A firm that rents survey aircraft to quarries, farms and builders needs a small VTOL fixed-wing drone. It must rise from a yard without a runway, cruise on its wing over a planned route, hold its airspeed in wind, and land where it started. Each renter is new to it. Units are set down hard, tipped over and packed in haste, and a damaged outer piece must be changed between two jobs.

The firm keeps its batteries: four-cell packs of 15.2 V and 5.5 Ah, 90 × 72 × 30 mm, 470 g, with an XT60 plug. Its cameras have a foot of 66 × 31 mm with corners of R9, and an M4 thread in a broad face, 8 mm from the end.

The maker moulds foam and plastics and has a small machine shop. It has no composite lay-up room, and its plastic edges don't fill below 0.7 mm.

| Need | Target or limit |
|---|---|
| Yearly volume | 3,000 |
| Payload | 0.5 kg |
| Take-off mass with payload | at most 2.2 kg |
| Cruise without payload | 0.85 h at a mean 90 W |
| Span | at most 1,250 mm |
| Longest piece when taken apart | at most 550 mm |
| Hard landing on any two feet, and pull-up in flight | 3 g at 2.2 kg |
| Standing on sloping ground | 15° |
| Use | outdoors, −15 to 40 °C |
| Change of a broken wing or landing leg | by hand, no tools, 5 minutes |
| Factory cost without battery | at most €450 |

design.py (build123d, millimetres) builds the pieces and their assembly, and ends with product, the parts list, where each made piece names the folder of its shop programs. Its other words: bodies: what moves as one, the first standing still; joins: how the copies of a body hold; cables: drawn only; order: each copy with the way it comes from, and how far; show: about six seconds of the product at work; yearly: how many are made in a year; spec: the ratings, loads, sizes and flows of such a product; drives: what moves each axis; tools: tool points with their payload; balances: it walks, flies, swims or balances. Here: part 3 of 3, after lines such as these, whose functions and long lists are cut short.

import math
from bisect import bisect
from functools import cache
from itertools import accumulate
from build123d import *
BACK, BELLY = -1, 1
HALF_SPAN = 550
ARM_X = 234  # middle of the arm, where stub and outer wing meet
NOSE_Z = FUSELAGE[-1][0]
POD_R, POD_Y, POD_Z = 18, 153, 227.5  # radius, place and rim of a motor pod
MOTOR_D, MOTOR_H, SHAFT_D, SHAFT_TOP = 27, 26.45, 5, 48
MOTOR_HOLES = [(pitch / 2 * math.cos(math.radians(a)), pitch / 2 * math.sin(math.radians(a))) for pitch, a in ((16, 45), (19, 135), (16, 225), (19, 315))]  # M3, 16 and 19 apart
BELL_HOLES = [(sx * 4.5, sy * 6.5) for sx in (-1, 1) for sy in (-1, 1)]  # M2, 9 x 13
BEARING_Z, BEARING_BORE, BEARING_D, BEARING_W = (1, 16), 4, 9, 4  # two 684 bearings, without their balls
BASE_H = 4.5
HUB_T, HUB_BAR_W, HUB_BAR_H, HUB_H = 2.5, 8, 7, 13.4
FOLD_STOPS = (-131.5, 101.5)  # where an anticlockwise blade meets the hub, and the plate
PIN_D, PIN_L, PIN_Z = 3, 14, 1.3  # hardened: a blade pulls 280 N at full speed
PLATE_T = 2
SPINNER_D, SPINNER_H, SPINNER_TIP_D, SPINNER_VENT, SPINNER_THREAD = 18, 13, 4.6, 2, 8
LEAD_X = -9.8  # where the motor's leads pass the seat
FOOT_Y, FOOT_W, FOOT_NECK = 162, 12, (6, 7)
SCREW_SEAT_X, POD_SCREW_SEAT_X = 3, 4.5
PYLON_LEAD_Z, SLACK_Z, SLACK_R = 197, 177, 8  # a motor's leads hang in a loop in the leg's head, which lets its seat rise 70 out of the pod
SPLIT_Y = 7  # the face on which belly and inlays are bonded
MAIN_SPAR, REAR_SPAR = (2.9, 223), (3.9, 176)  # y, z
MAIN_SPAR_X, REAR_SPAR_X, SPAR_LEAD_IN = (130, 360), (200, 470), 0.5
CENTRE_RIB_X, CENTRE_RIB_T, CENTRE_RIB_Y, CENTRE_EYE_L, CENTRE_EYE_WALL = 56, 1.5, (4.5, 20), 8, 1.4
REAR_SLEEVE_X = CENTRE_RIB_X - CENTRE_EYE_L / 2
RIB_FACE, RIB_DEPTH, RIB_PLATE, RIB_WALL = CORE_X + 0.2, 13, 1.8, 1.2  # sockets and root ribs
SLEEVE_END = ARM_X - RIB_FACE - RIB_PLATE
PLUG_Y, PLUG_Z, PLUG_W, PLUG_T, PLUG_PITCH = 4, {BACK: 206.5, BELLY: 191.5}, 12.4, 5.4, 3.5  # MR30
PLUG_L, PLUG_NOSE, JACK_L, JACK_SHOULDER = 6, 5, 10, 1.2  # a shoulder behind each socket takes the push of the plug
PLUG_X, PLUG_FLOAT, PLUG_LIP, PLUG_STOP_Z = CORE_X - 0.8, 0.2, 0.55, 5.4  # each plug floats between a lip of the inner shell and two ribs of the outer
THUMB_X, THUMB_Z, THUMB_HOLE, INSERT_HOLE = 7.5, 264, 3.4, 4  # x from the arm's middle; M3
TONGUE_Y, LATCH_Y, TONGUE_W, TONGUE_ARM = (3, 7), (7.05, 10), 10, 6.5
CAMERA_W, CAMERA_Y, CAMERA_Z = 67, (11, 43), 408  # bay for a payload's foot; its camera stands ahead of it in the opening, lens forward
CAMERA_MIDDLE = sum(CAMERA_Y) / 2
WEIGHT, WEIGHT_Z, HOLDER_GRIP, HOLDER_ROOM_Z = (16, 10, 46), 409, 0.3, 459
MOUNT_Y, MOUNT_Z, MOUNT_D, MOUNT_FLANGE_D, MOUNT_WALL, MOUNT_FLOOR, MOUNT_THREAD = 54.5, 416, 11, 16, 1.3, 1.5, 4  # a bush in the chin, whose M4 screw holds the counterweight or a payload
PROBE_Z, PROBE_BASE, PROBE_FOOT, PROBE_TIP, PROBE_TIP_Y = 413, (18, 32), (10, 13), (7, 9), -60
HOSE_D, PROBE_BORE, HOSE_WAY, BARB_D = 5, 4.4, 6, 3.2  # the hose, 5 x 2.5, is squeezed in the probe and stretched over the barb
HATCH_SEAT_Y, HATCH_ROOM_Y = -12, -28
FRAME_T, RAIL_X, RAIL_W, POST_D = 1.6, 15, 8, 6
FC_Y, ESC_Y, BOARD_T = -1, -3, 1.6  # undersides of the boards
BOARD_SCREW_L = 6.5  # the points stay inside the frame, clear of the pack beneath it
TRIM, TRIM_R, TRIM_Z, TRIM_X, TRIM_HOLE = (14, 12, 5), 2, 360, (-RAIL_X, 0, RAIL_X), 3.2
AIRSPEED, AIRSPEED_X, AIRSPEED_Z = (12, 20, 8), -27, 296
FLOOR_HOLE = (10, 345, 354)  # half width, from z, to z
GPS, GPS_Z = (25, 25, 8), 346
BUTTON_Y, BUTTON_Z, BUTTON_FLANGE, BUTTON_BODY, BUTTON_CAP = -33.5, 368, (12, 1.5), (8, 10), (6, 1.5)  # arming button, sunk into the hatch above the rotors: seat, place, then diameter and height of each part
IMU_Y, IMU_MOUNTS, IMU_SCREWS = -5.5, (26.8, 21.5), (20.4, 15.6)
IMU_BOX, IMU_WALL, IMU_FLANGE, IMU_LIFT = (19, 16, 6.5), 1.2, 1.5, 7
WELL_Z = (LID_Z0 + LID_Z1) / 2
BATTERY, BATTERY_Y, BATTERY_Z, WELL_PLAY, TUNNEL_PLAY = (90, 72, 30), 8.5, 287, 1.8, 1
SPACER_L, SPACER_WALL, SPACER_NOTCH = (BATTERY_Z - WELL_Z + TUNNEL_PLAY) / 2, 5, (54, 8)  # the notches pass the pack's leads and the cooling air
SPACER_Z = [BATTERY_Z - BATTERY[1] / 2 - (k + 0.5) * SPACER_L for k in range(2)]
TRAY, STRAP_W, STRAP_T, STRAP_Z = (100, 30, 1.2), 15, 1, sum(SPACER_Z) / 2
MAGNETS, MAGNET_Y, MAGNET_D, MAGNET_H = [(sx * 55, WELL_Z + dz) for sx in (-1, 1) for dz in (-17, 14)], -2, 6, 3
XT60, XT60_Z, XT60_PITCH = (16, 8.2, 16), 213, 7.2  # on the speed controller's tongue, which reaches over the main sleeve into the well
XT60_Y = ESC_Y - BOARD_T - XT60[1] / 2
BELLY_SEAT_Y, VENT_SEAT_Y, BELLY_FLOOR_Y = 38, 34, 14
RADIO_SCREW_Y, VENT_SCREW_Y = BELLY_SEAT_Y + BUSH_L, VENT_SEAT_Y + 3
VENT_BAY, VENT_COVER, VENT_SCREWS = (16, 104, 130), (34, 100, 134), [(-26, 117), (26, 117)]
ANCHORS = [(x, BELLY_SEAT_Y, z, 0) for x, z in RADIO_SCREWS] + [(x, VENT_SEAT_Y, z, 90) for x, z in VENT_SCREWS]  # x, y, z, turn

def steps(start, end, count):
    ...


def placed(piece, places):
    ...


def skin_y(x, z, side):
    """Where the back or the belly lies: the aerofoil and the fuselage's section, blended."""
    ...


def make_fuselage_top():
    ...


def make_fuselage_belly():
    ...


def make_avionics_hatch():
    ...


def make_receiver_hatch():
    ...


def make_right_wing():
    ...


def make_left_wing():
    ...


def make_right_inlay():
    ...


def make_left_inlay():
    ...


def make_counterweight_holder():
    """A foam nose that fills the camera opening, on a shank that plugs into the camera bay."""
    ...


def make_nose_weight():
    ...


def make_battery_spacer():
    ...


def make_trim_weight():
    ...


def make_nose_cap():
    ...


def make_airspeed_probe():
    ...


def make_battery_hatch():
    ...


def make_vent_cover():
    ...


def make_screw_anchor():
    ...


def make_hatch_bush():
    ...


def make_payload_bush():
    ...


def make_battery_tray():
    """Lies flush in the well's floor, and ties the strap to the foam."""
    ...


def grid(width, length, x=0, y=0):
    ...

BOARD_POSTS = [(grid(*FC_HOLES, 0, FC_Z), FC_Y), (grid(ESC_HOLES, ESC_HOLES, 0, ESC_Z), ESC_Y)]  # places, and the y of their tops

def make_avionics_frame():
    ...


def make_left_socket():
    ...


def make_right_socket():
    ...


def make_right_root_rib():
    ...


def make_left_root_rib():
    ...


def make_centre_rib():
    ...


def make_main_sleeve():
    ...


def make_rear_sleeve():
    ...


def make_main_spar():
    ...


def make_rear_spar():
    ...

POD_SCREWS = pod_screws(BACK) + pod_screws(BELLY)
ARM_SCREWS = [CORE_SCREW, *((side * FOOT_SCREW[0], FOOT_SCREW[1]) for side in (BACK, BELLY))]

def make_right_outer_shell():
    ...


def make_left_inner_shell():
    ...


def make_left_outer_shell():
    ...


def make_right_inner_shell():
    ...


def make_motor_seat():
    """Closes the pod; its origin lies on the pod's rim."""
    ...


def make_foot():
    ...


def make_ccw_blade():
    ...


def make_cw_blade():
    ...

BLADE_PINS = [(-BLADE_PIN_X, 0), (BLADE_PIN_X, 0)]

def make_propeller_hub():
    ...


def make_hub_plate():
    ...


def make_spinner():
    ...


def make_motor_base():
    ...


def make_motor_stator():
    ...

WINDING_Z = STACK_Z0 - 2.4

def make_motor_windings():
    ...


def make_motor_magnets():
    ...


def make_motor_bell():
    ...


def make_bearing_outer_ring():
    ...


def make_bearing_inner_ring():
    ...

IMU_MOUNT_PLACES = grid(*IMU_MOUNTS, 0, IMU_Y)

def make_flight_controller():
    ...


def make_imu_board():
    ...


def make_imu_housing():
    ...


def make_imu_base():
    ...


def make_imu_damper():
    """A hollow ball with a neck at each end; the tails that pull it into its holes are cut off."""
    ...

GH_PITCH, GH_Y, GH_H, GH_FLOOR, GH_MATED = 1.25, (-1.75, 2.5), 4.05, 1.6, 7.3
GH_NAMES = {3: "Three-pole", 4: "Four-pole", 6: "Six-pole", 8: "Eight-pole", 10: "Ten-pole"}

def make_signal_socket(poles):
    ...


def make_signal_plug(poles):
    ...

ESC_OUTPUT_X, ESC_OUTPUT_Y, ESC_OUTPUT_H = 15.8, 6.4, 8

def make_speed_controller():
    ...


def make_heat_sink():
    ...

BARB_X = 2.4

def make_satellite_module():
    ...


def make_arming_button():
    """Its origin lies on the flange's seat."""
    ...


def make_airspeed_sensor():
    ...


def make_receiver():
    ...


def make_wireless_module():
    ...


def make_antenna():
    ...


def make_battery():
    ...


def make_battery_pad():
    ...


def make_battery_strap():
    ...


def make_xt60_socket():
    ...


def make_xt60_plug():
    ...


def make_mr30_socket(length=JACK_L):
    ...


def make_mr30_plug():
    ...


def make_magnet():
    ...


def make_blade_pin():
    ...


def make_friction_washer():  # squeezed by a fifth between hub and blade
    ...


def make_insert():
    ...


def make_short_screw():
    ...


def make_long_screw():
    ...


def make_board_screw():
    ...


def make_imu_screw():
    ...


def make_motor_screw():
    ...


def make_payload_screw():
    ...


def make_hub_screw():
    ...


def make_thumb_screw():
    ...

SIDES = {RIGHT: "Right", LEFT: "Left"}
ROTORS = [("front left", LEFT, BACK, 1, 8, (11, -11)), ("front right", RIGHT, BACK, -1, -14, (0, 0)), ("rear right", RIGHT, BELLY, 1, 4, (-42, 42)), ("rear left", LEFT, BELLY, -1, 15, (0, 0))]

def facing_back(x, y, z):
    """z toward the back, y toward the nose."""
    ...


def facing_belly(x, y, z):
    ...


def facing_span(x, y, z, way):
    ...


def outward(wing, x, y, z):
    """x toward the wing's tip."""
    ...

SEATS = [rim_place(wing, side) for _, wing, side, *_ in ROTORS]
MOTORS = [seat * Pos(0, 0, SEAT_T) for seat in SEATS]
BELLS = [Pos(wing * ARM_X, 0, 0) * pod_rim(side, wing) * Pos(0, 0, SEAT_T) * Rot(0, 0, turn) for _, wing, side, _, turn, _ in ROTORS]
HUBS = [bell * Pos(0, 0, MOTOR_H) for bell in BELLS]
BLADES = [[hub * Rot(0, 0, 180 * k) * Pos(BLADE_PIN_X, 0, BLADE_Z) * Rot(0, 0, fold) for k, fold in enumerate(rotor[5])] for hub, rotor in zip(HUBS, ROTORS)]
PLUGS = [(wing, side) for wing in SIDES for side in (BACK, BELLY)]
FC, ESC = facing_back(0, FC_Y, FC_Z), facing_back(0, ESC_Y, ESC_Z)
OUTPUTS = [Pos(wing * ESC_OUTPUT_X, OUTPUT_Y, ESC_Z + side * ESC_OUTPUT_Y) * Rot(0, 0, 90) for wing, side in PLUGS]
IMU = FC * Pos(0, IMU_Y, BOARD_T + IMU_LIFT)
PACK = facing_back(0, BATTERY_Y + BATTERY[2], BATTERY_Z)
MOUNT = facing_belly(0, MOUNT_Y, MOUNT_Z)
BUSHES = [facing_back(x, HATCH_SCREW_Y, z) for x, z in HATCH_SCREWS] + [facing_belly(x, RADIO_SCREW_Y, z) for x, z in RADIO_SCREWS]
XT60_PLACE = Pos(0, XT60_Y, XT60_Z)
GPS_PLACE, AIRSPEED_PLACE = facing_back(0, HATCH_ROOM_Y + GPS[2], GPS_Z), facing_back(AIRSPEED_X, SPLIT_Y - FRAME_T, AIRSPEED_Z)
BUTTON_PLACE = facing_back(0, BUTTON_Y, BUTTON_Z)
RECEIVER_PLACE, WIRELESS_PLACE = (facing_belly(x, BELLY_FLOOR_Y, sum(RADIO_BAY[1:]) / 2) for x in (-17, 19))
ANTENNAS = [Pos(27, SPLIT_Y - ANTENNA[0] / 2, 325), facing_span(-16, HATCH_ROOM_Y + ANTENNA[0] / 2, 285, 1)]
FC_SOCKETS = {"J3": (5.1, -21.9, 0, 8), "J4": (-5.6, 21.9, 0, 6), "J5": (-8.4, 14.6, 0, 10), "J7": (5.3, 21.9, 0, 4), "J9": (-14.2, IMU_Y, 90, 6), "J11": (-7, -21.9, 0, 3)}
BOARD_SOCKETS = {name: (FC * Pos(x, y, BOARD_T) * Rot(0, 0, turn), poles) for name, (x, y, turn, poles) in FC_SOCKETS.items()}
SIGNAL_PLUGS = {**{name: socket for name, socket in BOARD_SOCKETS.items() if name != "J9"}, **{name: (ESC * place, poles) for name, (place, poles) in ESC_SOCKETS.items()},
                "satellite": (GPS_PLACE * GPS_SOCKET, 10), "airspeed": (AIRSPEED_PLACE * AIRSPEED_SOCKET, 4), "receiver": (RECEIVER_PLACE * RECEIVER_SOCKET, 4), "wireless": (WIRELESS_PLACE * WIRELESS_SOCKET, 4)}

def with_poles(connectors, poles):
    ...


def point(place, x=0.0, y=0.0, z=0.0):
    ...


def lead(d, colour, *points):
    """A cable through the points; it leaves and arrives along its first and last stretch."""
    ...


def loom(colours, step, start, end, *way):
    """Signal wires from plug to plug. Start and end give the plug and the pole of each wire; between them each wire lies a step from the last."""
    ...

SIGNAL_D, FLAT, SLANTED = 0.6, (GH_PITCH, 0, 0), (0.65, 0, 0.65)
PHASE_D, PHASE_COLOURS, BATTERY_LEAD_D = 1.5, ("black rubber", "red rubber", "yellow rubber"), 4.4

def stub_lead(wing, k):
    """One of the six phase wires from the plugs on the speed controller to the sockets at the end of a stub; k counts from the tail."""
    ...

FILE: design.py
def motor_lead(motor, wing, side, k):
    """One of the three phase wires from an arm's plug, along the pylon and round its loop of slack, to a motor's windings."""
    z, row = PLUG_Z[side] + k * PLUG_PITCH, 1.8 * k
    across = -side * wing * row
    pylon = [(r, PYLON_LEAD_Z + row) for r in (42, 112)]
    dip = [(POD_Y - 2 * SLACK_R + (SLACK_R + row) * math.sin(a), PYLON_LEAD_Z - SLACK_R + (SLACK_R + row) * math.cos(a)) for a in steps(0, math.pi / 2, 2)]
    loop = [(POD_Y - (SLACK_R - row) * math.cos(a), SLACK_Z - (SLACK_R - row) * math.sin(a)) for a in steps(0, math.pi, 4)]
    way = [(PLUG_L - PLUG_X, PLUG_Y, z), (PLUG_L - PLUG_X + 1, PLUG_Y, z), (3.6, PLUG_Y + side * 5, z), (3, PLUG_Y + side * 13, z), *((0, side * r, height) for r, height in pylon + dip + loop),
           (-5, side * (POD_Y + SLACK_R / 2 - row), PYLON_LEAD_Z)]
    return lead(PHASE_D, PHASE_COLOURS[k + 1], *((wing * (ARM_X + x), y, z) for x, y, z in way), *(point(motor, x, across, z) for x, z in ((LEAD_X, -12), (LEAD_X, -3), (LEAD_X + 0.4, WINDING_Z))))


def battery_lead(k, colour):
    """From the pack, through the spacers' notches, and back into the plug."""
    x, y, rear, mouth = k * XT60_PITCH / 2, BATTERY_Y + SPACER_NOTCH[1] / 2 + 0.5, BATTERY_Z - BATTERY[1] / 2, XT60_Z - 10
    low, high = Vector(x + 19, y, 185), Vector(x, XT60_Y, 185)
    turn = [(low + high) / 2 + (low - high) / 2 * math.cos(a) - Vector(0, 0, (low - high).length / 2 * math.sin(a)) for a in steps(0, math.pi, 4)]
    return lead(BATTERY_LEAD_D, colour, (low.X, y, rear), (low.X, y, rear - 20), (low.X, y, 192), *turn, (x, XT60_Y, mouth - 8), (x, XT60_Y, mouth))


def wiring():
    floor_z, deep, arch_y = (FLOOR_HOLE[1] + FLOOR_HOLE[2]) / 2, BELLY_FLOOR_Y, ESC_Y - BOARD_T - GH_MATED - 4.5
    probe_y, barb = skin_y(0, PROBE_Z, BACK), Vector(point(AIRSPEED_PLACE, -BARB_X, AIRSPEED[1] / 2 + 1, AIRSPEED[2] - 2.5))
    loop_x, gps_y, drop = FC_SOCKETS["J5"][0], HATCH_ROOM_Y + GPS[2] / 2, 0.9 - IMU_LIFT
    four, eight, ten = range(1, 5), range(1, 9), range(1, 11)
    return [
        *(stub_lead(wing, k) for wing in SIDES for k in range(6)),
        *(motor_lead(motor, wing, side, k) for motor, (_, wing, side, *_) in zip(MOTORS, ROTORS) for k in (-1, 0, 1)),
        battery_lead(1, "red rubber"), battery_lead(-1, "black rubber"),
        *loom(["white", "red", *["white"] * 5, "black"], FLAT, ("J3", eight), ("signals", eight), (FC_SOCKETS["J3"][0], arch_y, 290)),
        *loom(["red", "black"], (2 * GH_PITCH, 0, 0), ("J11", (1, 3)), ("voltage", (1, 3)), (FC_SOCKETS["J11"][0], arch_y, 290)),
        *(lead(SIGNAL_D, "white plastic", point(BUTTON_PLACE, x, 0, -BUTTON_BODY[1]), point(BUTTON_PLACE, x, 0, -BUTTON_BODY[1] - 1), point(BUTTON_PLACE, x, -3.5, -BUTTON_BODY[1] - 3),
               point(GPS_PLACE, x, GPS[1] / 2 + 1, 1.5), point(GPS_PLACE, x, GPS[1] / 2, 1.5)) for x in (-1.3, 1.3)),  # from the arming button to the satellite module
        *loom(["red", *["yellow"] * 8, "black"], FLAT, ("J5", ten), ("satellite", ten), (loop_x, -16.5, 328.5), (loop_x, -18.8, 320), (loop_x, -19, 304), (loop_x, -19, 295), (loop_x, -21.6, 292.4), (loop_x, gps_y - 0.2, 295), (loop_x, gps_y - 0.2, 300),
              (-3, gps_y, 318)),  # its loop lets the hatch be lifted aside
        *loom(["red", "green", "green", "black"], SLANTED, ("J7", four), ("airspeed", four), (9, -14.5, 334), (20, -12, 326), (24, -14, 305), (16, -17.2, 297.5), (8, -17.4, 297.5), (-12, -17.4, 297.5), (-18, -17.4, 297.5), (-26, -17, 295)),
        *loom(["red", "orange", "black"], SLANTED, ("J4", (1, 2, 6)), ("receiver", (1, 2, 4)), (-7, -14, floor_z - 5), (-6, -9, floor_z), (-4.5, 8, floor_z), (-4, deep + 4, floor_z), (-5, deep + 14, floor_z + 5),
              (-13, deep + 21, 371), (-17, deep + 21.5, 378)),
        *loom(["brown", "brown"], (0.65, 0, 0), ("J4", (4, 5)), ("wireless", (2, 3)), (-4, -14.8, floor_z - 5), (-2, -9, floor_z), (-1, 8, floor_z), (0, deep + 3, floor_z), (5, deep + 10, floor_z + 8),
              (14, deep + 13, 373), (18.5, deep + 12.5, 378.5)),
        *loom(["black"], FLAT, ("receiver", (4,)), ("wireless", (4,)), (-10, deep + 22, 383), (8, deep + 19, 384), (19, deep + 13, 383)),  # J4 has one ground pole for both
        *loom(["red"], FLAT, ("receiver", (1,)), ("wireless", (1,)), (-18.5, deep + 22.5, 384.5), (-10, deep + 23, 385.5), (8, deep + 20, 386), (16, deep + 14, 385)),  # and one 5 V pole
        lead(1.1, "black rubber", point(ANTENNAS[0]), point(ANTENNAS[0], z=-2), (26.5, 0, 319), (25, -4, 325), (22, -6, 342), (13, -6, floor_z - 1), (7, -2, floor_z - 1.5), (6, 6, floor_z - 1.5), (6, deep + 1, floor_z - 1.5),
             (4, deep + 5, 356), (-2, deep + 5, 362), (-7, deep + 5, 362.5)),
        lead(1.1, "black rubber", point(ANTENNAS[1]), point(ANTENNAS[1], z=-2), (-23, -23, 292), (-23.5, -19, 325), (-20, -15, 346), (-8, -14, floor_z + 5), (2, -6, floor_z + 2.5), (3, 6, floor_z + 2.5),
             (3, deep + 1, floor_z + 2.5), (1, deep + 6.5, 355), (-3, deep + 6.5, 357), (-7, deep + 6.5, 357.5)),
        lead(0.3, "black plastic", point(IMU, -6.5, 0, 1.8), point(IMU, -10, 0, 1.8), point(IMU, -11.6, 0, 4.5), point(IMU, -9, 0, 7.1), point(IMU, 0, 0, 7.1), point(IMU, 12, 0, 6.5), point(IMU, 19.5, 0, 0),
             point(IMU, 18.5, 0, drop + 0.4), point(IMU, 16, 0, drop)),  # flat cable of the inertial unit: 8 poles, untwisted, both ends bare on the same face
        lead(HOSE_D, "clear silicone", (0, probe_y + 2, PROBE_Z), (0, probe_y + 8, PROBE_Z), (0, -9.5, PROBE_Z - 11), (0, -8, 385), (0, -7, 374), (0, -7, 368), (-10, -6, 355.5), (-23, -4, 345), (barb.X + 1, -1, 328),
             barb + Vector(0, 0, 8), barb),  # pitot hose
    ]


def copies(name, first, count=1):
    return [f"{name}-{k}" for k in range(first, first + count)]


def way_of(place):
    return [round(v, 5) for v in Plane(place).z_dir]


def put(names, way, travel):
    return {"put": [names] if isinstance(names, str) else names, "from": way, "travel": travel}


TO_BACK, TO_BELLY, UP, DOWN = [0, -1, 0], [0, 1, 0], [0, 0, 1], [0, 0, -1]
FC_SCREW, ESC_SCREW = 1, 5  # numbers of the board screws
VENT_SCREW = 7  # of the short screws, after three in each arm
HATCH_SCREW, RADIO_SCREW = 9, 13  # and of the long ones, after four in each arm


def motor_parts(n):
    still = [f"Motor base-{n}", f"Motor stator-{n}", f"Motor windings-{n}", *copies("Motor bearing outer ring", 2 * n - 1, 2)]
    return still, [f"Motor bell-{n}", f"Motor magnets-{n}", *copies("Motor bearing inner ring", 2 * n - 1, 2)]


def connector(kind, connectors, name):
    """The copy that stands at a named place."""
    poles = connectors[name][1]
    return f"{GH_NAMES[poles]} {kind}-{[other for other, (_, count) in connectors.items() if count == poles].index(name) + 1}"


def plugs(*names):
    return [connector("plug", SIGNAL_PLUGS, name) for name in names]


def sockets(*names):
    return [connector("socket", BOARD_SOCKETS, name) for name in names]


def blades_of(n):
    hand = ROTORS[n - 1][3]
    return copies("Propeller blade CCW" if hand > 0 else "Propeller blade CW", 2 * sum(r[3] == hand for r in ROTORS[:n - 1]) + 1, 2)


def rotors_of(wing):
    return [n for n, rotor in enumerate(ROTORS, 1) if rotor[1] == wing]


def assembly_order():
    """The phase looms go into their ducts, and the open strap under its tray, before the belly is bonded; the strap and the looms' inner plugs are listed where they are closed"""
    order = [{"put": ["Fuselage top-1"]}, put("Avionics frame-1", TO_BELLY, 40), put(copies("Battery pad", 1, 2), TO_BELLY, 40)]
    spine = [{"put": ["Main sleeve-1"]}]
    for n, (wing, name) in enumerate(SIDES.items(), 1):
        spine += [put(f"Centre rib-{n}", [wing, 0, 0], 180), put(f"Rear sleeve-{n}", [wing, 0, 0], 20), put(f"{name} arm socket-1", [wing, 0, 0], 20),
                  put(copies("MR30 socket", 2 * n - 1, 2), [wing, 0, 0], 15), put(f"Insert-{n}", TO_BELLY, 8)]
    unit = [{"put": ["IMU base-1"]}, put("IMU board-1", TO_BACK, 10), put("IMU housing-1", TO_BACK, 12), put(copies("IMU screw", 1, 4), TO_BACK, 10), put(copies("IMU damper", 1, 4), TO_BELLY, 12)]
    controller = [{"put": ["Flight controller-1"]}, put(sockets(*BOARD_SOCKETS), TO_BACK, 10), {"group": "inertial unit", "steps": unit}, put("@inertial unit", TO_BACK, 15)]  # on the bench, where the dampers' tails can be pulled
    order += [{"group": "spar box", "steps": spine}, put("@spar box", TO_BELLY, 40),
              {"group": "belly", "steps": [{"put": ["Fuselage belly-1"]}, put("Battery tray-1", TO_BACK, 35), put([*copies("Screw anchor", 1, 4), "Payload bush-1"], TO_BELLY, 25)]}, put("@belly", TO_BELLY, 60),
              put(copies("Magnet", 1, 4), TO_BACK, 20), put("Airspeed probe-1", TO_BACK, 20), put("Nose cap-1", UP, 40),
              put(copies("Trim weight", 1, 3), TO_BACK, 45),
              {"put": ["Speed controller-1", "Heat sink-1", "XT60 socket-1", *copies("Motor output", 1, 4)], "path": [[0, 0, 21], [0, -45, 0]]}, put(copies("Board screw", ESC_SCREW, 4), TO_BACK, 45),
              {"group": "flight controller", "steps": controller}, put("@flight controller", TO_BACK, 45), put(copies("Board screw", FC_SCREW, 4), TO_BACK, 45), put(["Airspeed sensor-1", "Antenna-1"], TO_BACK, 45),
              put([*copies("MR30 plug", 5, 4), *plugs("J3", "J4", "J5", "J7", "J11", "signals", "voltage", "airspeed")], TO_BACK, 35),
              {"group": "hatch", "steps": [{"put": ["Avionics hatch-1"]}, put(["Satellite module-1", "Antenna-2"], TO_BELLY, 25), put(plugs("satellite"), DOWN, 8), put([*copies("Hatch bush", 1, 4), "Arming button-1"], TO_BACK, 25)]},
              put("@hatch", TO_BACK, 35), put(copies("Long screw", HATCH_SCREW, 4), TO_BACK, 30),
              put(["Receiver-1", "Wireless module-1"], TO_BELLY, 45), put(plugs("receiver", "wireless"), TO_BELLY, 30),
              {"group": "belly hatch", "steps": [{"put": ["Receiver hatch-1"]}, put(copies("Hatch bush", 5, 2), TO_BELLY, 20)]},
              put("@belly hatch", TO_BELLY, 20), put("Vent cover-1", TO_BELLY, 20), put(copies("Long screw", RADIO_SCREW, 2) + copies("Short screw", VENT_SCREW, 2), TO_BELLY, 25)]
    for k, (wing, name) in enumerate(SIDES.items(), 1):
        inboard, outboard = [-wing, 0, 0], [wing, 0, 0]
        arm = [{"put": [f"{name} outer arm shell-1"]}, put(copies("Foot", 2 * k - 1, 2), inboard, 12),
               {"group": f"{name} inner shell", "steps": [{"put": [f"{name} inner arm shell-1"]}, put(copies("MR30 plug", 2 * k - 1, 2), outboard, 20)]}, put(f"@{name} inner shell", inboard, 45),
               put(copies("Short screw", 3 * k - 2, 3), inboard, 35)]
        for n in rotors_of(wing):  # the drives go in after the shells are welded, which spares their bearings
            axis, (still, turning) = way_of(MOTORS[n - 1]), motor_parts(n)
            arm += [{"group": f"drive {n}", "steps": [{"put": [f"Motor seat-{n}"]}, put(still + turning, axis, 10), put(copies("Motor screw, thread lock", 4 * n - 3, 4), [-v for v in axis], 20)]},
                    put(f"@drive {n}", axis, 20)]
        arm.append(put(copies("Long screw", 4 * k - 3, 4), inboard, 35))
        order += [{"group": f"{name} arm", "steps": arm}, put(f"@{name} arm", outboard, 40)]
        spars = [{"put": [f"{name} root rib-1"]}, put([f"Main spar-{k}", f"Rear spar-{k}"], inboard, 240)]
        order += [{"group": f"{name} wing", "steps": [{"put": [f"{name} wing-1"]}, {"group": f"{name} spars", "steps": spars}, put(f"@{name} spars", TO_BELLY, 25), put(f"{name} wing inlay-1", TO_BELLY, 15)]},
                  put(f"@{name} wing", outboard, 140), put(f"Thumb screw-{k}", TO_BELLY, 15)]
    for n, hub in enumerate(HUBS, 1):
        axis = way_of(hub)
        order += [{"group": f"hub {n}", "steps": [{"put": [f"Propeller hub-{n}"]}, put(copies("Blade pin", 2 * n - 1, 2), axis, 15)]}, put(f"@hub {n}", axis, 25), put(copies("Hub screw, thread lock", 4 * n - 3, 4), axis, 25),
                  put(copies("Friction washer", 2 * n - 1, 2), axis, 15), put(blades_of(n), axis, 20), put(f"Hub plate-{n}", axis, 12), put(f"Spinner-{n}", axis, 10)]
    return order + [{"group": "counterweight", "steps": [{"put": ["Counterweight holder-1"]}, put("Nose weight-1", DOWN, 60)]}, put("@counterweight", UP, 80), put("Payload screw-1", TO_BELLY, 25),
                    *({"put": [copy], "path": [[0, 0, WELL_Z - z], [0, -80, 0]]} for copy, z in (("Battery-1", BATTERY_Z), ("Battery spacer-1", SPACER_Z[0]))), put("Battery spacer-2", TO_BACK, 80),
                    {"put": ["Battery strap-1"], "in_place": "tied"}, {"put": ["XT60 plug-1"], "path": [[0, 0, -8], [0, -35, 0]]},
                    {"group": "lid", "steps": [{"put": ["Battery hatch-1"]}, put(copies("Magnet", 5, 4), TO_BELLY, 10)]}, put("@lid", TO_BACK, 25)]


def all_joins():
    """Foam is bonded with contact adhesive on sanded faces."""
    glued = [("Fuselage top-1", ["Fuselage belly-1", "Avionics frame-1", "Main sleeve-1", "Airspeed probe-1", "Nose cap-1", *copies("Rear sleeve", 1, 2), *copies("Magnet", 1, 4)]),
             ("Fuselage belly-1", ["Nose cap-1", "Avionics frame-1", "Battery tray-1", "Receiver-1", "Wireless module-1", "Payload bush-1", "Antenna-1", *copies("Screw anchor", 1, 4), *copies("Centre rib", 1, 2)]),
             ("Avionics frame-1", ["Airspeed sensor-1", *copies("Trim weight", 1, 3), *copies("Battery pad", 1, 2)]), ("Avionics hatch-1", ["Satellite module-1", "Antenna-2", "Arming button-1", *copies("Hatch bush", 1, 4)]),
             ("Receiver hatch-1", copies("Hatch bush", 5, 2)), ("Battery hatch-1", copies("Magnet", 5, 4)),
             ("Counterweight holder-1", ["Nose weight-1"]), ("IMU base-1", ["IMU board-1"])]
    joins = [["Counterweight holder-1", "Fuselage belly-1", "press"],
             ["XT60 plug-1", "XT60 socket-1", "press"],  # its sprung contacts hold it, and a hand pulls it
             *(["Battery strap-1", copy, "tie"] for copy in ("Battery tray-1", *copies("Battery spacer", 1, 2)))]  # it closes by hook and loop
    units = {"signals": "Speed controller-1", "voltage": "Speed controller-1", "satellite": "Satellite module-1", "airspeed": "Airspeed sensor-1", "receiver": "Receiver-1", "wireless": "Wireless module-1"}
    joins += [[socket, "Flight controller-1", "solder"] for socket in sockets(*BOARD_SOCKETS)]
    joins += [[*plugs(name), units.get(name) or sockets(name)[0], "snap"] for name in SIGNAL_PLUGS]
    for k, name in enumerate(SIDES.values(), 1):
        glued += [(f"{name} arm socket-1", ["Fuselage top-1", "Main sleeve-1", f"Rear sleeve-{k}", *copies("MR30 socket", 2 * k - 1, 2)]),
                  (f"Centre rib-{k}", ["Main sleeve-1", f"Rear sleeve-{k}"]),
                  (f"{name} root rib-1", [f"Main spar-{k}", f"Rear spar-{k}"]), (f"{name} wing-1", [f"{name} root rib-1", f"{name} wing inlay-1", f"Main spar-{k}", f"Rear spar-{k}"])]
        joins.append([f"{name} inner arm shell-1", f"{name} outer arm shell-1", "weld"])  # ultrasonic, at the lips' shear joint, in a nest that backs the inner shell's wall
        joins.append([f"Insert-{k}", f"{name} arm socket-1", "press"])  # it is melted in, and its knurl holds it
    for n in range(1, 5):
        joins += [[f"Magnet-{n}", f"Magnet-{n + 4}", "magnet"], [f"IMU damper-{n}", "Flight controller-1", "snap"], [f"IMU damper-{n}", "IMU housing-1", "snap"]]
        joins.append([f"MR30 plug-{n + 4}", f"Motor output-{n}", "press"])  # by its sprung contacts
        joins += [[pin, f"Propeller hub-{n}", "press"] for pin in copies("Blade pin", 2 * n - 1, 2)]
    return joins + [[other, one, "glue"] for one, others in glued for other in others]


def all_bodies():
    bodies = {"airframe": ["Fuselage top-1"]}
    for n, (name, *_) in enumerate(ROTORS, 1):
        bodies[f"{name} rotor"] = motor_parts(n)[1] + [f"Propeller hub-{n}", f"Hub plate-{n}", f"Spinner-{n}", *copies("Blade pin", 2 * n - 1, 2), *copies("Friction washer", 2 * n - 1, 2),
                                                        *copies("Hub screw, thread lock", 4 * n - 3, 4)]
        bodies.update({f"{name} blade {k}": [blade] for k, blade in enumerate(blades_of(n), 1)})
    return bodies

def all_joints():
    joints, stops = [], []
    for n, ((name, _, _, hand, _, folds), motor, blades) in enumerate(zip(ROTORS, MOTORS, BLADES), 1):
        joints.append({"name": f"{name} rotor", "type": "hinge", "on": "airframe", "moves": f"{name} rotor", "at": point(motor), "axis": way_of(motor)})
        for k, (blade, copy, fold) in enumerate(zip(blades, blades_of(n), folds), 1):
            joint, ends = f"{name} blade {k} fold", [hand * stop - fold for stop in FOLD_STOPS]
            joints.append({"name": joint, "type": "hinge", "on": f"{name} rotor", "moves": f"{name} blade {k}", "at": point(blade), "axis": way_of(blade), "range": sorted(ends),
                           "holds_by": [f"Friction washer-{2 * n - 2 + k}", copy], **({"after": {f"{name} blade {3 - k} fold": -folds[2 - k]}} if folds[2 - k] else {})})
            stops += [{"joint": joint, "at": end, "between": [copy, f"{piece}-{n}"]} for end, piece in zip(ends, ("Propeller hub", "Hub plate"))]
    return {"joints": joints, "stops": stops}


def spin(turns):
    return {f"{name} rotor": hand * 360 * turns for name, _, _, hand, *_ in ROTORS}


def made(folder, material, finish):
    return {"folder": folder, "material": material, "finish": finish}


def bought(name, material, finish, grams, **more):
    return {"bought": name, "material": material, "finish": finish, "grams": grams, **more}


def tapped(d, pitch, places, z0, z1):
    return [{"male": False, "d": d, "pitch": pitch, "from": [x, y, z0], "to": [x, y, z1]} for x, y in places]


EPP, DARK, BLACK = "#77736e plastic", "#3a3c3e plastic", "#242426 plastic"
MOTOR = "brushless outrunner motor 2212, 980 KV, 17.4 V 18 A, shaft 5 with M5 stud and nylon locking patch"
CONTROLLER = "four-in-one brushless speed controller 4S 17.4 V 4 x 35 A, with heat sink, XT60 input, MR30 outputs, current limit, voltage sensing and 5 V 3 A supply"

if __name__ == "__main__":
    short_screw, long_screw, magnet, mr30_plug = make_short_screw(), make_long_screw(), make_magnet(), make_mr30_plug()
    assembly = Compound(children=[
        Location() * make_fuselage_top(),  # Fuselage top-1
        Location() * make_fuselage_belly(),  # Fuselage belly-1
        Location() * make_avionics_hatch(),  # Avionics hatch-1
        Location() * make_receiver_hatch(),  # Receiver hatch-1
        Location() * make_vent_cover(),  # Vent cover-1
        Location() * make_battery_hatch(),  # Battery hatch-1
        Location() * make_nose_cap(),  # Nose cap-1
        Location() * make_airspeed_probe(),  # Airspeed probe-1
        Location() * make_counterweight_holder(),  # Counterweight holder-1
        Pos(0, CAMERA_Y[1], WEIGHT_Z) * make_nose_weight(),  # Nose weight-1
        MOUNT * make_payload_bush(),  # Payload bush-1
        Pos(0, CAMERA_Y[1] + MOUNT_FLOOR - MOUNT_Y, 0) * MOUNT * make_payload_screw(),  # Payload screw-1
        Location() * make_avionics_frame(),  # Avionics frame-1
        *placed(make_trim_weight(), (facing_back(x, SPLIT_Y - FRAME_T, TRIM_Z) for x in TRIM_X)),  # Trim weight
        *placed(make_screw_anchor(), (facing_belly(x, y, z) * Rot(0, 0, turn) for x, y, z, turn in ANCHORS)),  # Screw anchor
        *placed(make_hatch_bush(), BUSHES),  # Hatch bush
        PACK * Pos(0, STRAP_Z - BATTERY_Z, -TRAY[2]) * make_battery_tray(),  # Battery tray-1
        *placed(make_battery_spacer(), (PACK * Pos(0, z - BATTERY_Z, 0) for z in SPACER_Z)),  # Battery spacer
        *placed(make_centre_rib(), (Pos(wing * CENTRE_RIB_X, 0, 0) for wing in SIDES)),  # Centre rib
        Location() * make_right_wing(),  # Right wing-1
        Location() * make_left_wing(),  # Left wing-1
        Location() * make_right_inlay(),  # Right wing inlay-1
        Location() * make_left_inlay(),  # Left wing inlay-1
        Pos(ARM_X, 0, 0) * make_right_socket(),  # Right arm socket-1
        Pos(-ARM_X, 0, 0) * make_left_socket(),  # Left arm socket-1
        Pos(ARM_X, 0, 0) * make_right_root_rib(),  # Right root rib-1
        Pos(-ARM_X, 0, 0) * make_left_root_rib(),  # Left root rib-1
        Pos(ARM_X, 0, 0) * make_right_outer_shell(),  # Right outer arm shell-1
        Pos(ARM_X, 0, 0) * make_right_inner_shell(),  # Right inner arm shell-1
        Pos(-ARM_X, 0, 0) * make_left_outer_shell(),  # Left outer arm shell-1
        Pos(-ARM_X, 0, 0) * make_left_inner_shell(),  # Left inner arm shell-1
        *placed(make_motor_seat(), SEATS),  # Motor seat
        *placed(make_foot(), (Pos(wing * ARM_X, side * FOOT_Y, 0) for wing, side in PLUGS)),  # Foot
        *placed(make_propeller_hub(), HUBS),  # Propeller hub
        *placed(make_hub_plate(), (hub * Pos(0, 0, HUB_H) for hub in HUBS)),  # Hub plate
        *placed(make_spinner(), (hub * Pos(0, 0, HUB_H + PLATE_T) for hub in HUBS)),  # Spinner
        *placed(make_ccw_blade(), (blade for rotor, blades in zip(ROTORS, BLADES) if rotor[3] > 0 for blade in blades)),  # Propeller blade CCW
        *placed(make_cw_blade(), (blade for rotor, blades in zip(ROTORS, BLADES) if rotor[3] < 0 for blade in blades)),  # Propeller blade CW
        FC * make_flight_controller(),  # Flight controller-1
        IMU * make_imu_board(),  # IMU board-1
        IMU * make_imu_housing(),  # IMU housing-1
        IMU * make_imu_base(),  # IMU base-1
        *placed(make_imu_damper(), (FC * Pos(x, y, BOARD_T) for x, y in IMU_MOUNT_PLACES)),  # IMU damper
        *placed(make_motor_base(), MOTORS),  # Motor base
        *placed(make_motor_stator(), MOTORS),  # Motor stator
        *placed(make_motor_windings(), MOTORS),  # Motor windings
        *placed(make_motor_bell(), BELLS),  # Motor bell
        *placed(make_motor_magnets(), BELLS),  # Motor magnets
        *placed(make_bearing_outer_ring(), (motor * Pos(0, 0, z) for motor in MOTORS for z in BEARING_Z)),  # Motor bearing outer ring
        *placed(make_bearing_inner_ring(), (bell * Pos(0, 0, z) for bell in BELLS for z in BEARING_Z)),  # Motor bearing inner ring
        ESC * make_speed_controller(),  # Speed controller-1
        ESC * Pos(0, 0, BOARD_T + 0.9) * make_heat_sink(),  # Heat sink-1
        *placed(make_mr30_socket(ESC_OUTPUT_H), OUTPUTS),  # Motor output
        GPS_PLACE * make_satellite_module(),  # Satellite module-1
        BUTTON_PLACE * make_arming_button(),  # Arming button-1
        AIRSPEED_PLACE * make_airspeed_sensor(),  # Airspeed sensor-1
        RECEIVER_PLACE * make_receiver(),  # Receiver-1
        WIRELESS_PLACE * make_wireless_module(),  # Wireless module-1
        *placed(make_antenna(), ANTENNAS),  # Antenna
        PACK * make_battery(),  # Battery-1
        PACK * Pos(0, STRAP_Z - BATTERY_Z, 0) * make_battery_strap(),  # Battery strap-1
        *placed(make_battery_pad(), (facing_belly(x, SPLIT_Y, BATTERY_Z) for x in (-RAIL_X, RAIL_X))),  # Battery pad
        XT60_PLACE * make_xt60_socket(),  # XT60 socket-1
        XT60_PLACE * make_xt60_plug(),  # XT60 plug-1
        *placed(make_mr30_socket(), (outward(wing, ARM_X - RIB_FACE, PLUG_Y, PLUG_Z[side]) * Rot(0, 0, 180) for wing, side in PLUGS)),  # MR30 socket
        *placed(mr30_plug, (outward(wing, ARM_X - PLUG_X, PLUG_Y, PLUG_Z[side]) * Rot(0, 0, 180) for wing, side in PLUGS)),  # MR30 plug
        *placed(mr30_plug, OUTPUTS),  # MR30 plug
        *placed(make_signal_socket(3), with_poles(BOARD_SOCKETS, 3)),  # Three-pole socket
        *placed(make_signal_socket(4), with_poles(BOARD_SOCKETS, 4)),  # Four-pole socket
        *placed(make_signal_socket(6), with_poles(BOARD_SOCKETS, 6)),  # Six-pole socket
        *placed(make_signal_socket(8), with_poles(BOARD_SOCKETS, 8)),  # Eight-pole socket
        *placed(make_signal_socket(10), with_poles(BOARD_SOCKETS, 10)),  # Ten-pole socket
        *placed(make_signal_plug(3), with_poles(SIGNAL_PLUGS, 3)),  # Three-pole plug
        *placed(make_signal_plug(4), with_poles(SIGNAL_PLUGS, 4)),  # Four-pole plug
        *placed(make_signal_plug(6), with_poles(SIGNAL_PLUGS, 6)),  # Six-pole plug
        *placed(make_signal_plug(8), with_poles(SIGNAL_PLUGS, 8)),  # Eight-pole plug
        *placed(make_signal_plug(10), with_poles(SIGNAL_PLUGS, 10)),  # Ten-pole plug
        Pos(0, *MAIN_SPAR) * make_main_sleeve(),  # Main sleeve-1
        *placed(make_rear_sleeve(), (Pos(wing * (REAR_SLEEVE_X + SLEEVE_END) / 2, *REAR_SPAR) for wing in SIDES)),  # Rear sleeve
        *placed(make_main_spar(), (Pos(wing * sum(MAIN_SPAR_X) / 2, *MAIN_SPAR) for wing in SIDES)),  # Main spar
        *placed(make_rear_spar(), (Pos(wing * sum(REAR_SPAR_X) / 2, *REAR_SPAR) for wing in SIDES)),  # Rear spar
        *placed(magnet, (facing(x, MAGNET_Y, z) for facing in (facing_belly, facing_back) for x, z in MAGNETS)),  # Magnet
        *placed(make_blade_pin(), (hub * Pos(x, y, PIN_Z) for hub in HUBS for x, y in BLADE_PINS)),  # Blade pin
        *placed(make_friction_washer(), (hub * Pos(x, y, HUB_BAR_H) for hub in HUBS for x, y in BLADE_PINS[::-1])),  # Friction washer
        *placed(make_insert(), (facing_belly(wing * (ARM_X + THUMB_X), TONGUE_Y[1], THUMB_Z) for wing in SIDES)),  # Insert
        *placed(make_thumb_screw(), (facing_belly(wing * (ARM_X + THUMB_X), LATCH_Y[1], THUMB_Z) for wing in SIDES)),  # Thumb screw
        *placed(short_screw, (facing_span(wing * (ARM_X - SCREW_SEAT_X), y, z, -wing) for wing in SIDES for y, z in ARM_SCREWS)),  # Short screw
        *placed(short_screw, (facing_belly(x, VENT_SCREW_Y, z) for x, z in VENT_SCREWS)),  # Short screw
        *placed(make_board_screw(), (facing_back(x, top - BOARD_T, z) for places, top in BOARD_POSTS for x, z in places)),  # Board screw
        *placed(long_screw, (facing_span(wing * (ARM_X - POD_SCREW_SEAT_X), y, z, -wing) for wing in SIDES for y, z in POD_SCREWS)),  # Long screw
        *placed(long_screw, BUSHES),  # Long screw
        *placed(make_imu_screw(), (IMU * Pos(x, y, IMU_FLANGE) for x, y in grid(*IMU_SCREWS))),  # IMU screw
        *placed(make_motor_screw(), (seat * Pos(x, y, 0) * Rot(180, 0, 0) for seat in SEATS for x, y in MOTOR_HOLES)),  # Motor screw, thread lock
        *placed(make_hub_screw(), (hub * Pos(x, y, HUB_T) for hub in HUBS for x, y in BELL_HOLES)),  # Hub screw, thread lock
    ])

product = {
    "name": "Tailsitter VTOL fixed-wing drone, 1100 mm span",
    "yearly": 3000,
    "pieces": {
        "Fuselage top": made("fuselage_top", "foam", EPP),
        "Fuselage belly": made("fuselage_belly", "foam", EPP),
        "Avionics hatch": made("avionics_hatch", "foam", EPP),
        "Receiver hatch": made("receiver_hatch", "foam", EPP),
        "Counterweight holder": made("counterweight_holder", "foam", EPP),
        "Battery spacer": made("battery_spacer", "foam", EPP),
        "Right wing": made("right_wing", "foam", EPP),
        "Left wing": made("left_wing", "foam", EPP),
        "Right wing inlay": made("right_inlay", "foam", EPP),
        "Left wing inlay": made("left_inlay", "foam", EPP),
        "Nose cap": made("nose_cap", "ASA", DARK),
        "Airspeed probe": made("airspeed_probe", "ASA", DARK),
        "Battery hatch": made("battery_hatch", "ASA", DARK),
        "Vent cover": made("vent_cover", "ASA", DARK),
        "Avionics frame": made("avionics_frame", "ABS", BLACK),
        "Screw anchor": made("screw_anchor", "ABS", BLACK),
        "Hatch bush": made("hatch_bush", "ASA", BLACK),
        "Payload bush": made("payload_bush", "ASA", BLACK),
        "Battery tray": made("battery_tray", "ABS", BLACK),
        "Right arm socket": made("right_socket", "PA6-GF30", BLACK),
        "Left arm socket": made("left_socket", "PA6-GF30", BLACK),
        "Centre rib": made("centre_rib", "PA6-GF30", BLACK),
        "Right root rib": made("right_root_rib", "PA6-GF30", BLACK),
        "Left root rib": made("left_root_rib", "PA6-GF30", BLACK),
        "Right outer arm shell": made("right_outer_shell", "PP", DARK),  # impact copolymer of PP, tough in the cold
        "Right inner arm shell": made("right_inner_shell", "PP", DARK),  # impact copolymer of PP, tough in the cold
        "Left outer arm shell": made("left_outer_shell", "PP", DARK),  # impact copolymer of PP, tough in the cold
        "Left inner arm shell": made("left_inner_shell", "PP", DARK),  # impact copolymer of PP, tough in the cold
        "Motor seat": made("motor_seat", "PA6-GF30", DARK),
        "Foot": made("foot", "TPU", DARK),
        "Propeller blade CCW": made("ccw_blade", "PA6-GF30", "#38363a plastic"),
        "Propeller blade CW": made("cw_blade", "PA6-GF30", "#38363a plastic"),
        "Propeller hub": made("propeller_hub", "aluminium 6061-T6", "aluminium"),
        "Hub plate": made("hub_plate", "aluminium 5052-H32", "aluminium"),
        "Spinner": {**made("spinner", "aluminium 6061-T6", "black anodised"), "threads": tapped(SHAFT_D, 0.8, [(0, 0)], 0, SPINNER_THREAD)},
        "Nose weight": {**made("nose_weight", "mild steel S235", "zinc steel"),
                        "threads": [{"male": False, "d": MOUNT_THREAD, "pitch": 0.7, "from": [0, 0, MOUNT_Z - WEIGHT_Z], "to": [0, -WEIGHT[1], MOUNT_Z - WEIGHT_Z]}]},
        "Trim weight": made("trim_weight", "mild steel S235", "white paint"),
        "Flight controller": made("flight_controller", "FR4", "black plastic"),
        "IMU board": made("imu_board", "FR4", "black plastic"),
        "IMU housing": made("imu_housing", "zinc", "#5a5c60 paint"),
        "IMU base": made("imu_base", "zinc", "#5a5c60 paint"),
        "IMU damper": bought("hollow silicone damping ball 5.4 x 7 with pull tails, for 3 mm holes, 30 Shore A", "silicone", "black rubber", 0.09),
        "Motor base": bought(MOTOR, "aluminium 7075", "black anodised", 4, threads=tapped(3, 0.5, MOTOR_HOLES, 0, BASE_H)),
        "Motor stator": bought(MOTOR, "silicon steel", "blackened steel", 14),
        "Motor windings": bought(MOTOR, "copper", "copper", 10),
        "Motor bell": bought(MOTOR, "aluminium and steel", "stainless steel", 18,
                             threads=[*tapped(2, 0.4, BELL_HOLES, MOTOR_H, MOTOR_H - 3.85), {"male": True, "d": SHAFT_D, "pitch": 0.8, "from": [0, 0, MOTOR_H + HUB_H], "to": [0, 0, SHAFT_TOP]}]),
        "Motor magnets": bought(MOTOR, "neodymium", "chrome", 7),
        "Motor bearing outer ring": bought(MOTOR, "bearing steel", "steel", 0.7),
        "Motor bearing inner ring": bought(MOTOR, "bearing steel", "steel", 0.3),
        "Speed controller": bought(CONTROLLER, "FR4", "black plastic", 16),
        "Heat sink": bought(CONTROLLER, "aluminium 6063-T6", "black anodised", 4),
        "Motor output": bought(CONTROLLER, "PA6", "yellow plastic", 1),
        "Satellite module": bought("GNSS and compass module 5 V 0.3 W, with buzzer and pads for a safety switch", "FR4", "#b9a58a plastic", 14),
        "Arming button": bought("sealed momentary push button, body 8 x 10, flange 12, with solder tags", "PA6", "red plastic", 1.5),
        "Airspeed sensor": bought("differential pressure airspeed sensor, I2C, 5 V", "PBT", "white plastic", 4),
        "Receiver": bought("2.4 GHz SBUS control receiver, 8 channels, 5 V", "ABS", "black plastic", 9),
        "Wireless module": bought("Wi-Fi telemetry module, 4 to 9 V, 57600 baud", "FR4", "black plastic", 4),
        "Antenna": bought("2.4 GHz sleeve antenna", "PVC", "black rubber", 1),
        "Battery": bought("high-voltage lithium polymer flight battery 4S 15.2 V 5.5 Ah 20C, with XT60 lead and balance socket", "lithium polymer", "#2b2b30 plastic", 470),
        "Battery strap": bought("hook-and-loop battery strap 15 x 300, with a non-slip face", "fabric", "black fabric", 3.5, flexible=True),
        "Battery pad": bought("self-adhesive foam tape 8 x 2 x 60", "foam", "black rubber", 0.1),
        "XT60 socket": bought(CONTROLLER, "PA6", "yellow plastic", 3.5),
        "XT60 plug": bought("XT60 connector, female, 60 A", "PA6", "yellow plastic", 3.5),
        "MR30 socket": bought("MR30 three-pole connector, male, 30 A", "PA6", "yellow plastic", 1.2),
        "MR30 plug": bought("MR30 three-pole connector, female, 30 A", "PA6", "yellow plastic", 1.2),
        **{f"{name} socket": bought(f"JST GH connector, {poles}-pole surface-mount header, 1 A", "PA6", "#e8e2d0 plastic", 0.04 * poles) for poles, name in GH_NAMES.items()},
        **{f"{name} plug": bought(f"JST GH connector, {poles}-pole plug with latch, 1 A", "PBT", "white plastic", 0.025 * poles) for poles, name in GH_NAMES.items()},
        "Main sleeve": bought("carbon fibre tube 10 x 8.2 x 448", "carbon fibre", "black plastic", 17.6),
        "Rear sleeve": bought("carbon fibre tube 8 x 6.4 x 172", "carbon fibre", "black plastic", 4.8),
        "Main spar": bought("carbon fibre tube 8 x 6 x 230, ends chamfered", "carbon fibre", "black plastic", 7.8),
        "Rear spar": bought("carbon fibre tube 6 x 4 x 270, ends chamfered", "carbon fibre", "black plastic", 6.5),
        "Thumb screw": bought("knurled thumb screw M3 x 8, with collar, head 12 x 7.5, nylon locking patch", "aluminium 6061-T6", "black anodised", 1.3,
                              threads=[{"male": True, "d": 3, "pitch": 0.5, "from": [0, 0, 0], "to": [0, 0, -8]}]),
        "Magnet": {"bought": "MAGNET 6x3"},
        "Blade pin": bought("hardened dowel pin 3 m6 x 14, steel, ISO 8734", "steel", "steel", 0.77),
        "Friction washer": bought("silicone rubber washer 3.2 x 6 x 1.5, 40 Shore A", "silicone", "black rubber", 0.04),
        "Insert": {"bought": "INSERT M3x4"},
        "Short screw": {"bought": "TAPPING 2.2x9.5", "finish": "blackened steel"},
        "Long screw": {"bought": "TAPPING 2.2x13", "finish": "blackened steel"},
        "Board screw": {"bought": f"TAPPING 2.2x{BOARD_SCREW_L}", "finish": "blackened steel"},
        "IMU screw": {"bought": "TAPPING 1.7x4", "finish": "blackened steel"},
        "Motor screw, thread lock": {"bought": "ISO7380 M3x6"},
        "Payload screw": {"bought": "ISO7380 M4x8", "finish": "blackened steel"},
        "Hub screw, thread lock": {"bought": "ISO4762 M2x6"},
    },
    "bodies": all_bodies(),
    "joins": all_joins(),
    **all_joints(),
    "drives": [{"joint": f"{name} rotor", "by": [f"Motor stator-{n}", f"Motor bell-{n}"], "rated": 0.12, "peak": 0.17, "speed": 63000} for n, (name, *_) in enumerate(ROTORS, 1)],
    "tools": [{"on": "Fuselage belly-1", "at": [0, CAMERA_MIDDLE, CAMERA_Z + 20], "payload_kg": 0.5}],
    "balances": True,
    # Battery rail: 15.2 V (17.4 V full), 6 A in cruise and about 25 A in hover, by two 12 AWG leads and the XT60 pair to the speed controller; pulling the plug isolates it.
    # At peak torque each motor takes 18 A at four fifths of the pack's voltage, which is 58 A from the pack; the speed controller limits these to 18 and 60 A.
    # A flight pack has no cut-off or fuse, which would stop the motors in the air: the flight controller watches its voltage and lands, and the charger watches its cells.
    # Motors: one 35 A channel each, by three thin-walled 18 AWG wires with an MR30 pair at each end of the stub, then through the pylon. They are sensorless and have no brake.
    # A motor's own leads pass its seat and are soldered to those of the arm's plug outside the pod, each in a lap under a shrink sleeve; the joints then lie in the pod
    # 5 V rail: 0.7 A at most of the speed controller's 3 A, by the J3 loom to the flight controller, with the four motor signals and the current and voltage readings; J11 takes the battery's voltage.
    # From the 5 V rail: satellite module (J5), airspeed sensor (J7), receiver and wireless module (J4). 3.3 V rail: 0.3 A from the flight controller's regulator, by the flat cable to the inertial board.
    # J4 and J9 take the same plug, so both have 5 V on pole 1, ground on pole 6 and no supply between.
    # The arming button locks the motors on the ground, by way of the satellite module and the J5 loom. In flight it does nothing, and only the radio disarms the motors.
    "cables": wiring(),
    "order": assembly_order(),
    "show": [{"move": {**spin(1), **{f"{name} blade {k} fold": -fold for name, *_, folds in ROTORS for k, fold in enumerate(folds, 1) if fold}}, "seconds": 2}, {"move": spin(9), "seconds": 4, "steady": True}],
    "spec": {"size": [2 * HALF_SPAN, None, NOSE_Z], "grams": 1600, "volts": 15.2, "watts": 90, "run_hours": 0.67, "use": "outdoor", "celsius": [-15, 40], "rpm": 10500,
             "loads": [{"on": "Foot-1", "newtons": 32, "way": UP}, {"on": "Right wing-1", "newtons": 16, "way": TO_BACK, "at": [380, 0, 205]}, {"on": "Motor seat-1", "newtons": 12, "way": UP}]},
}
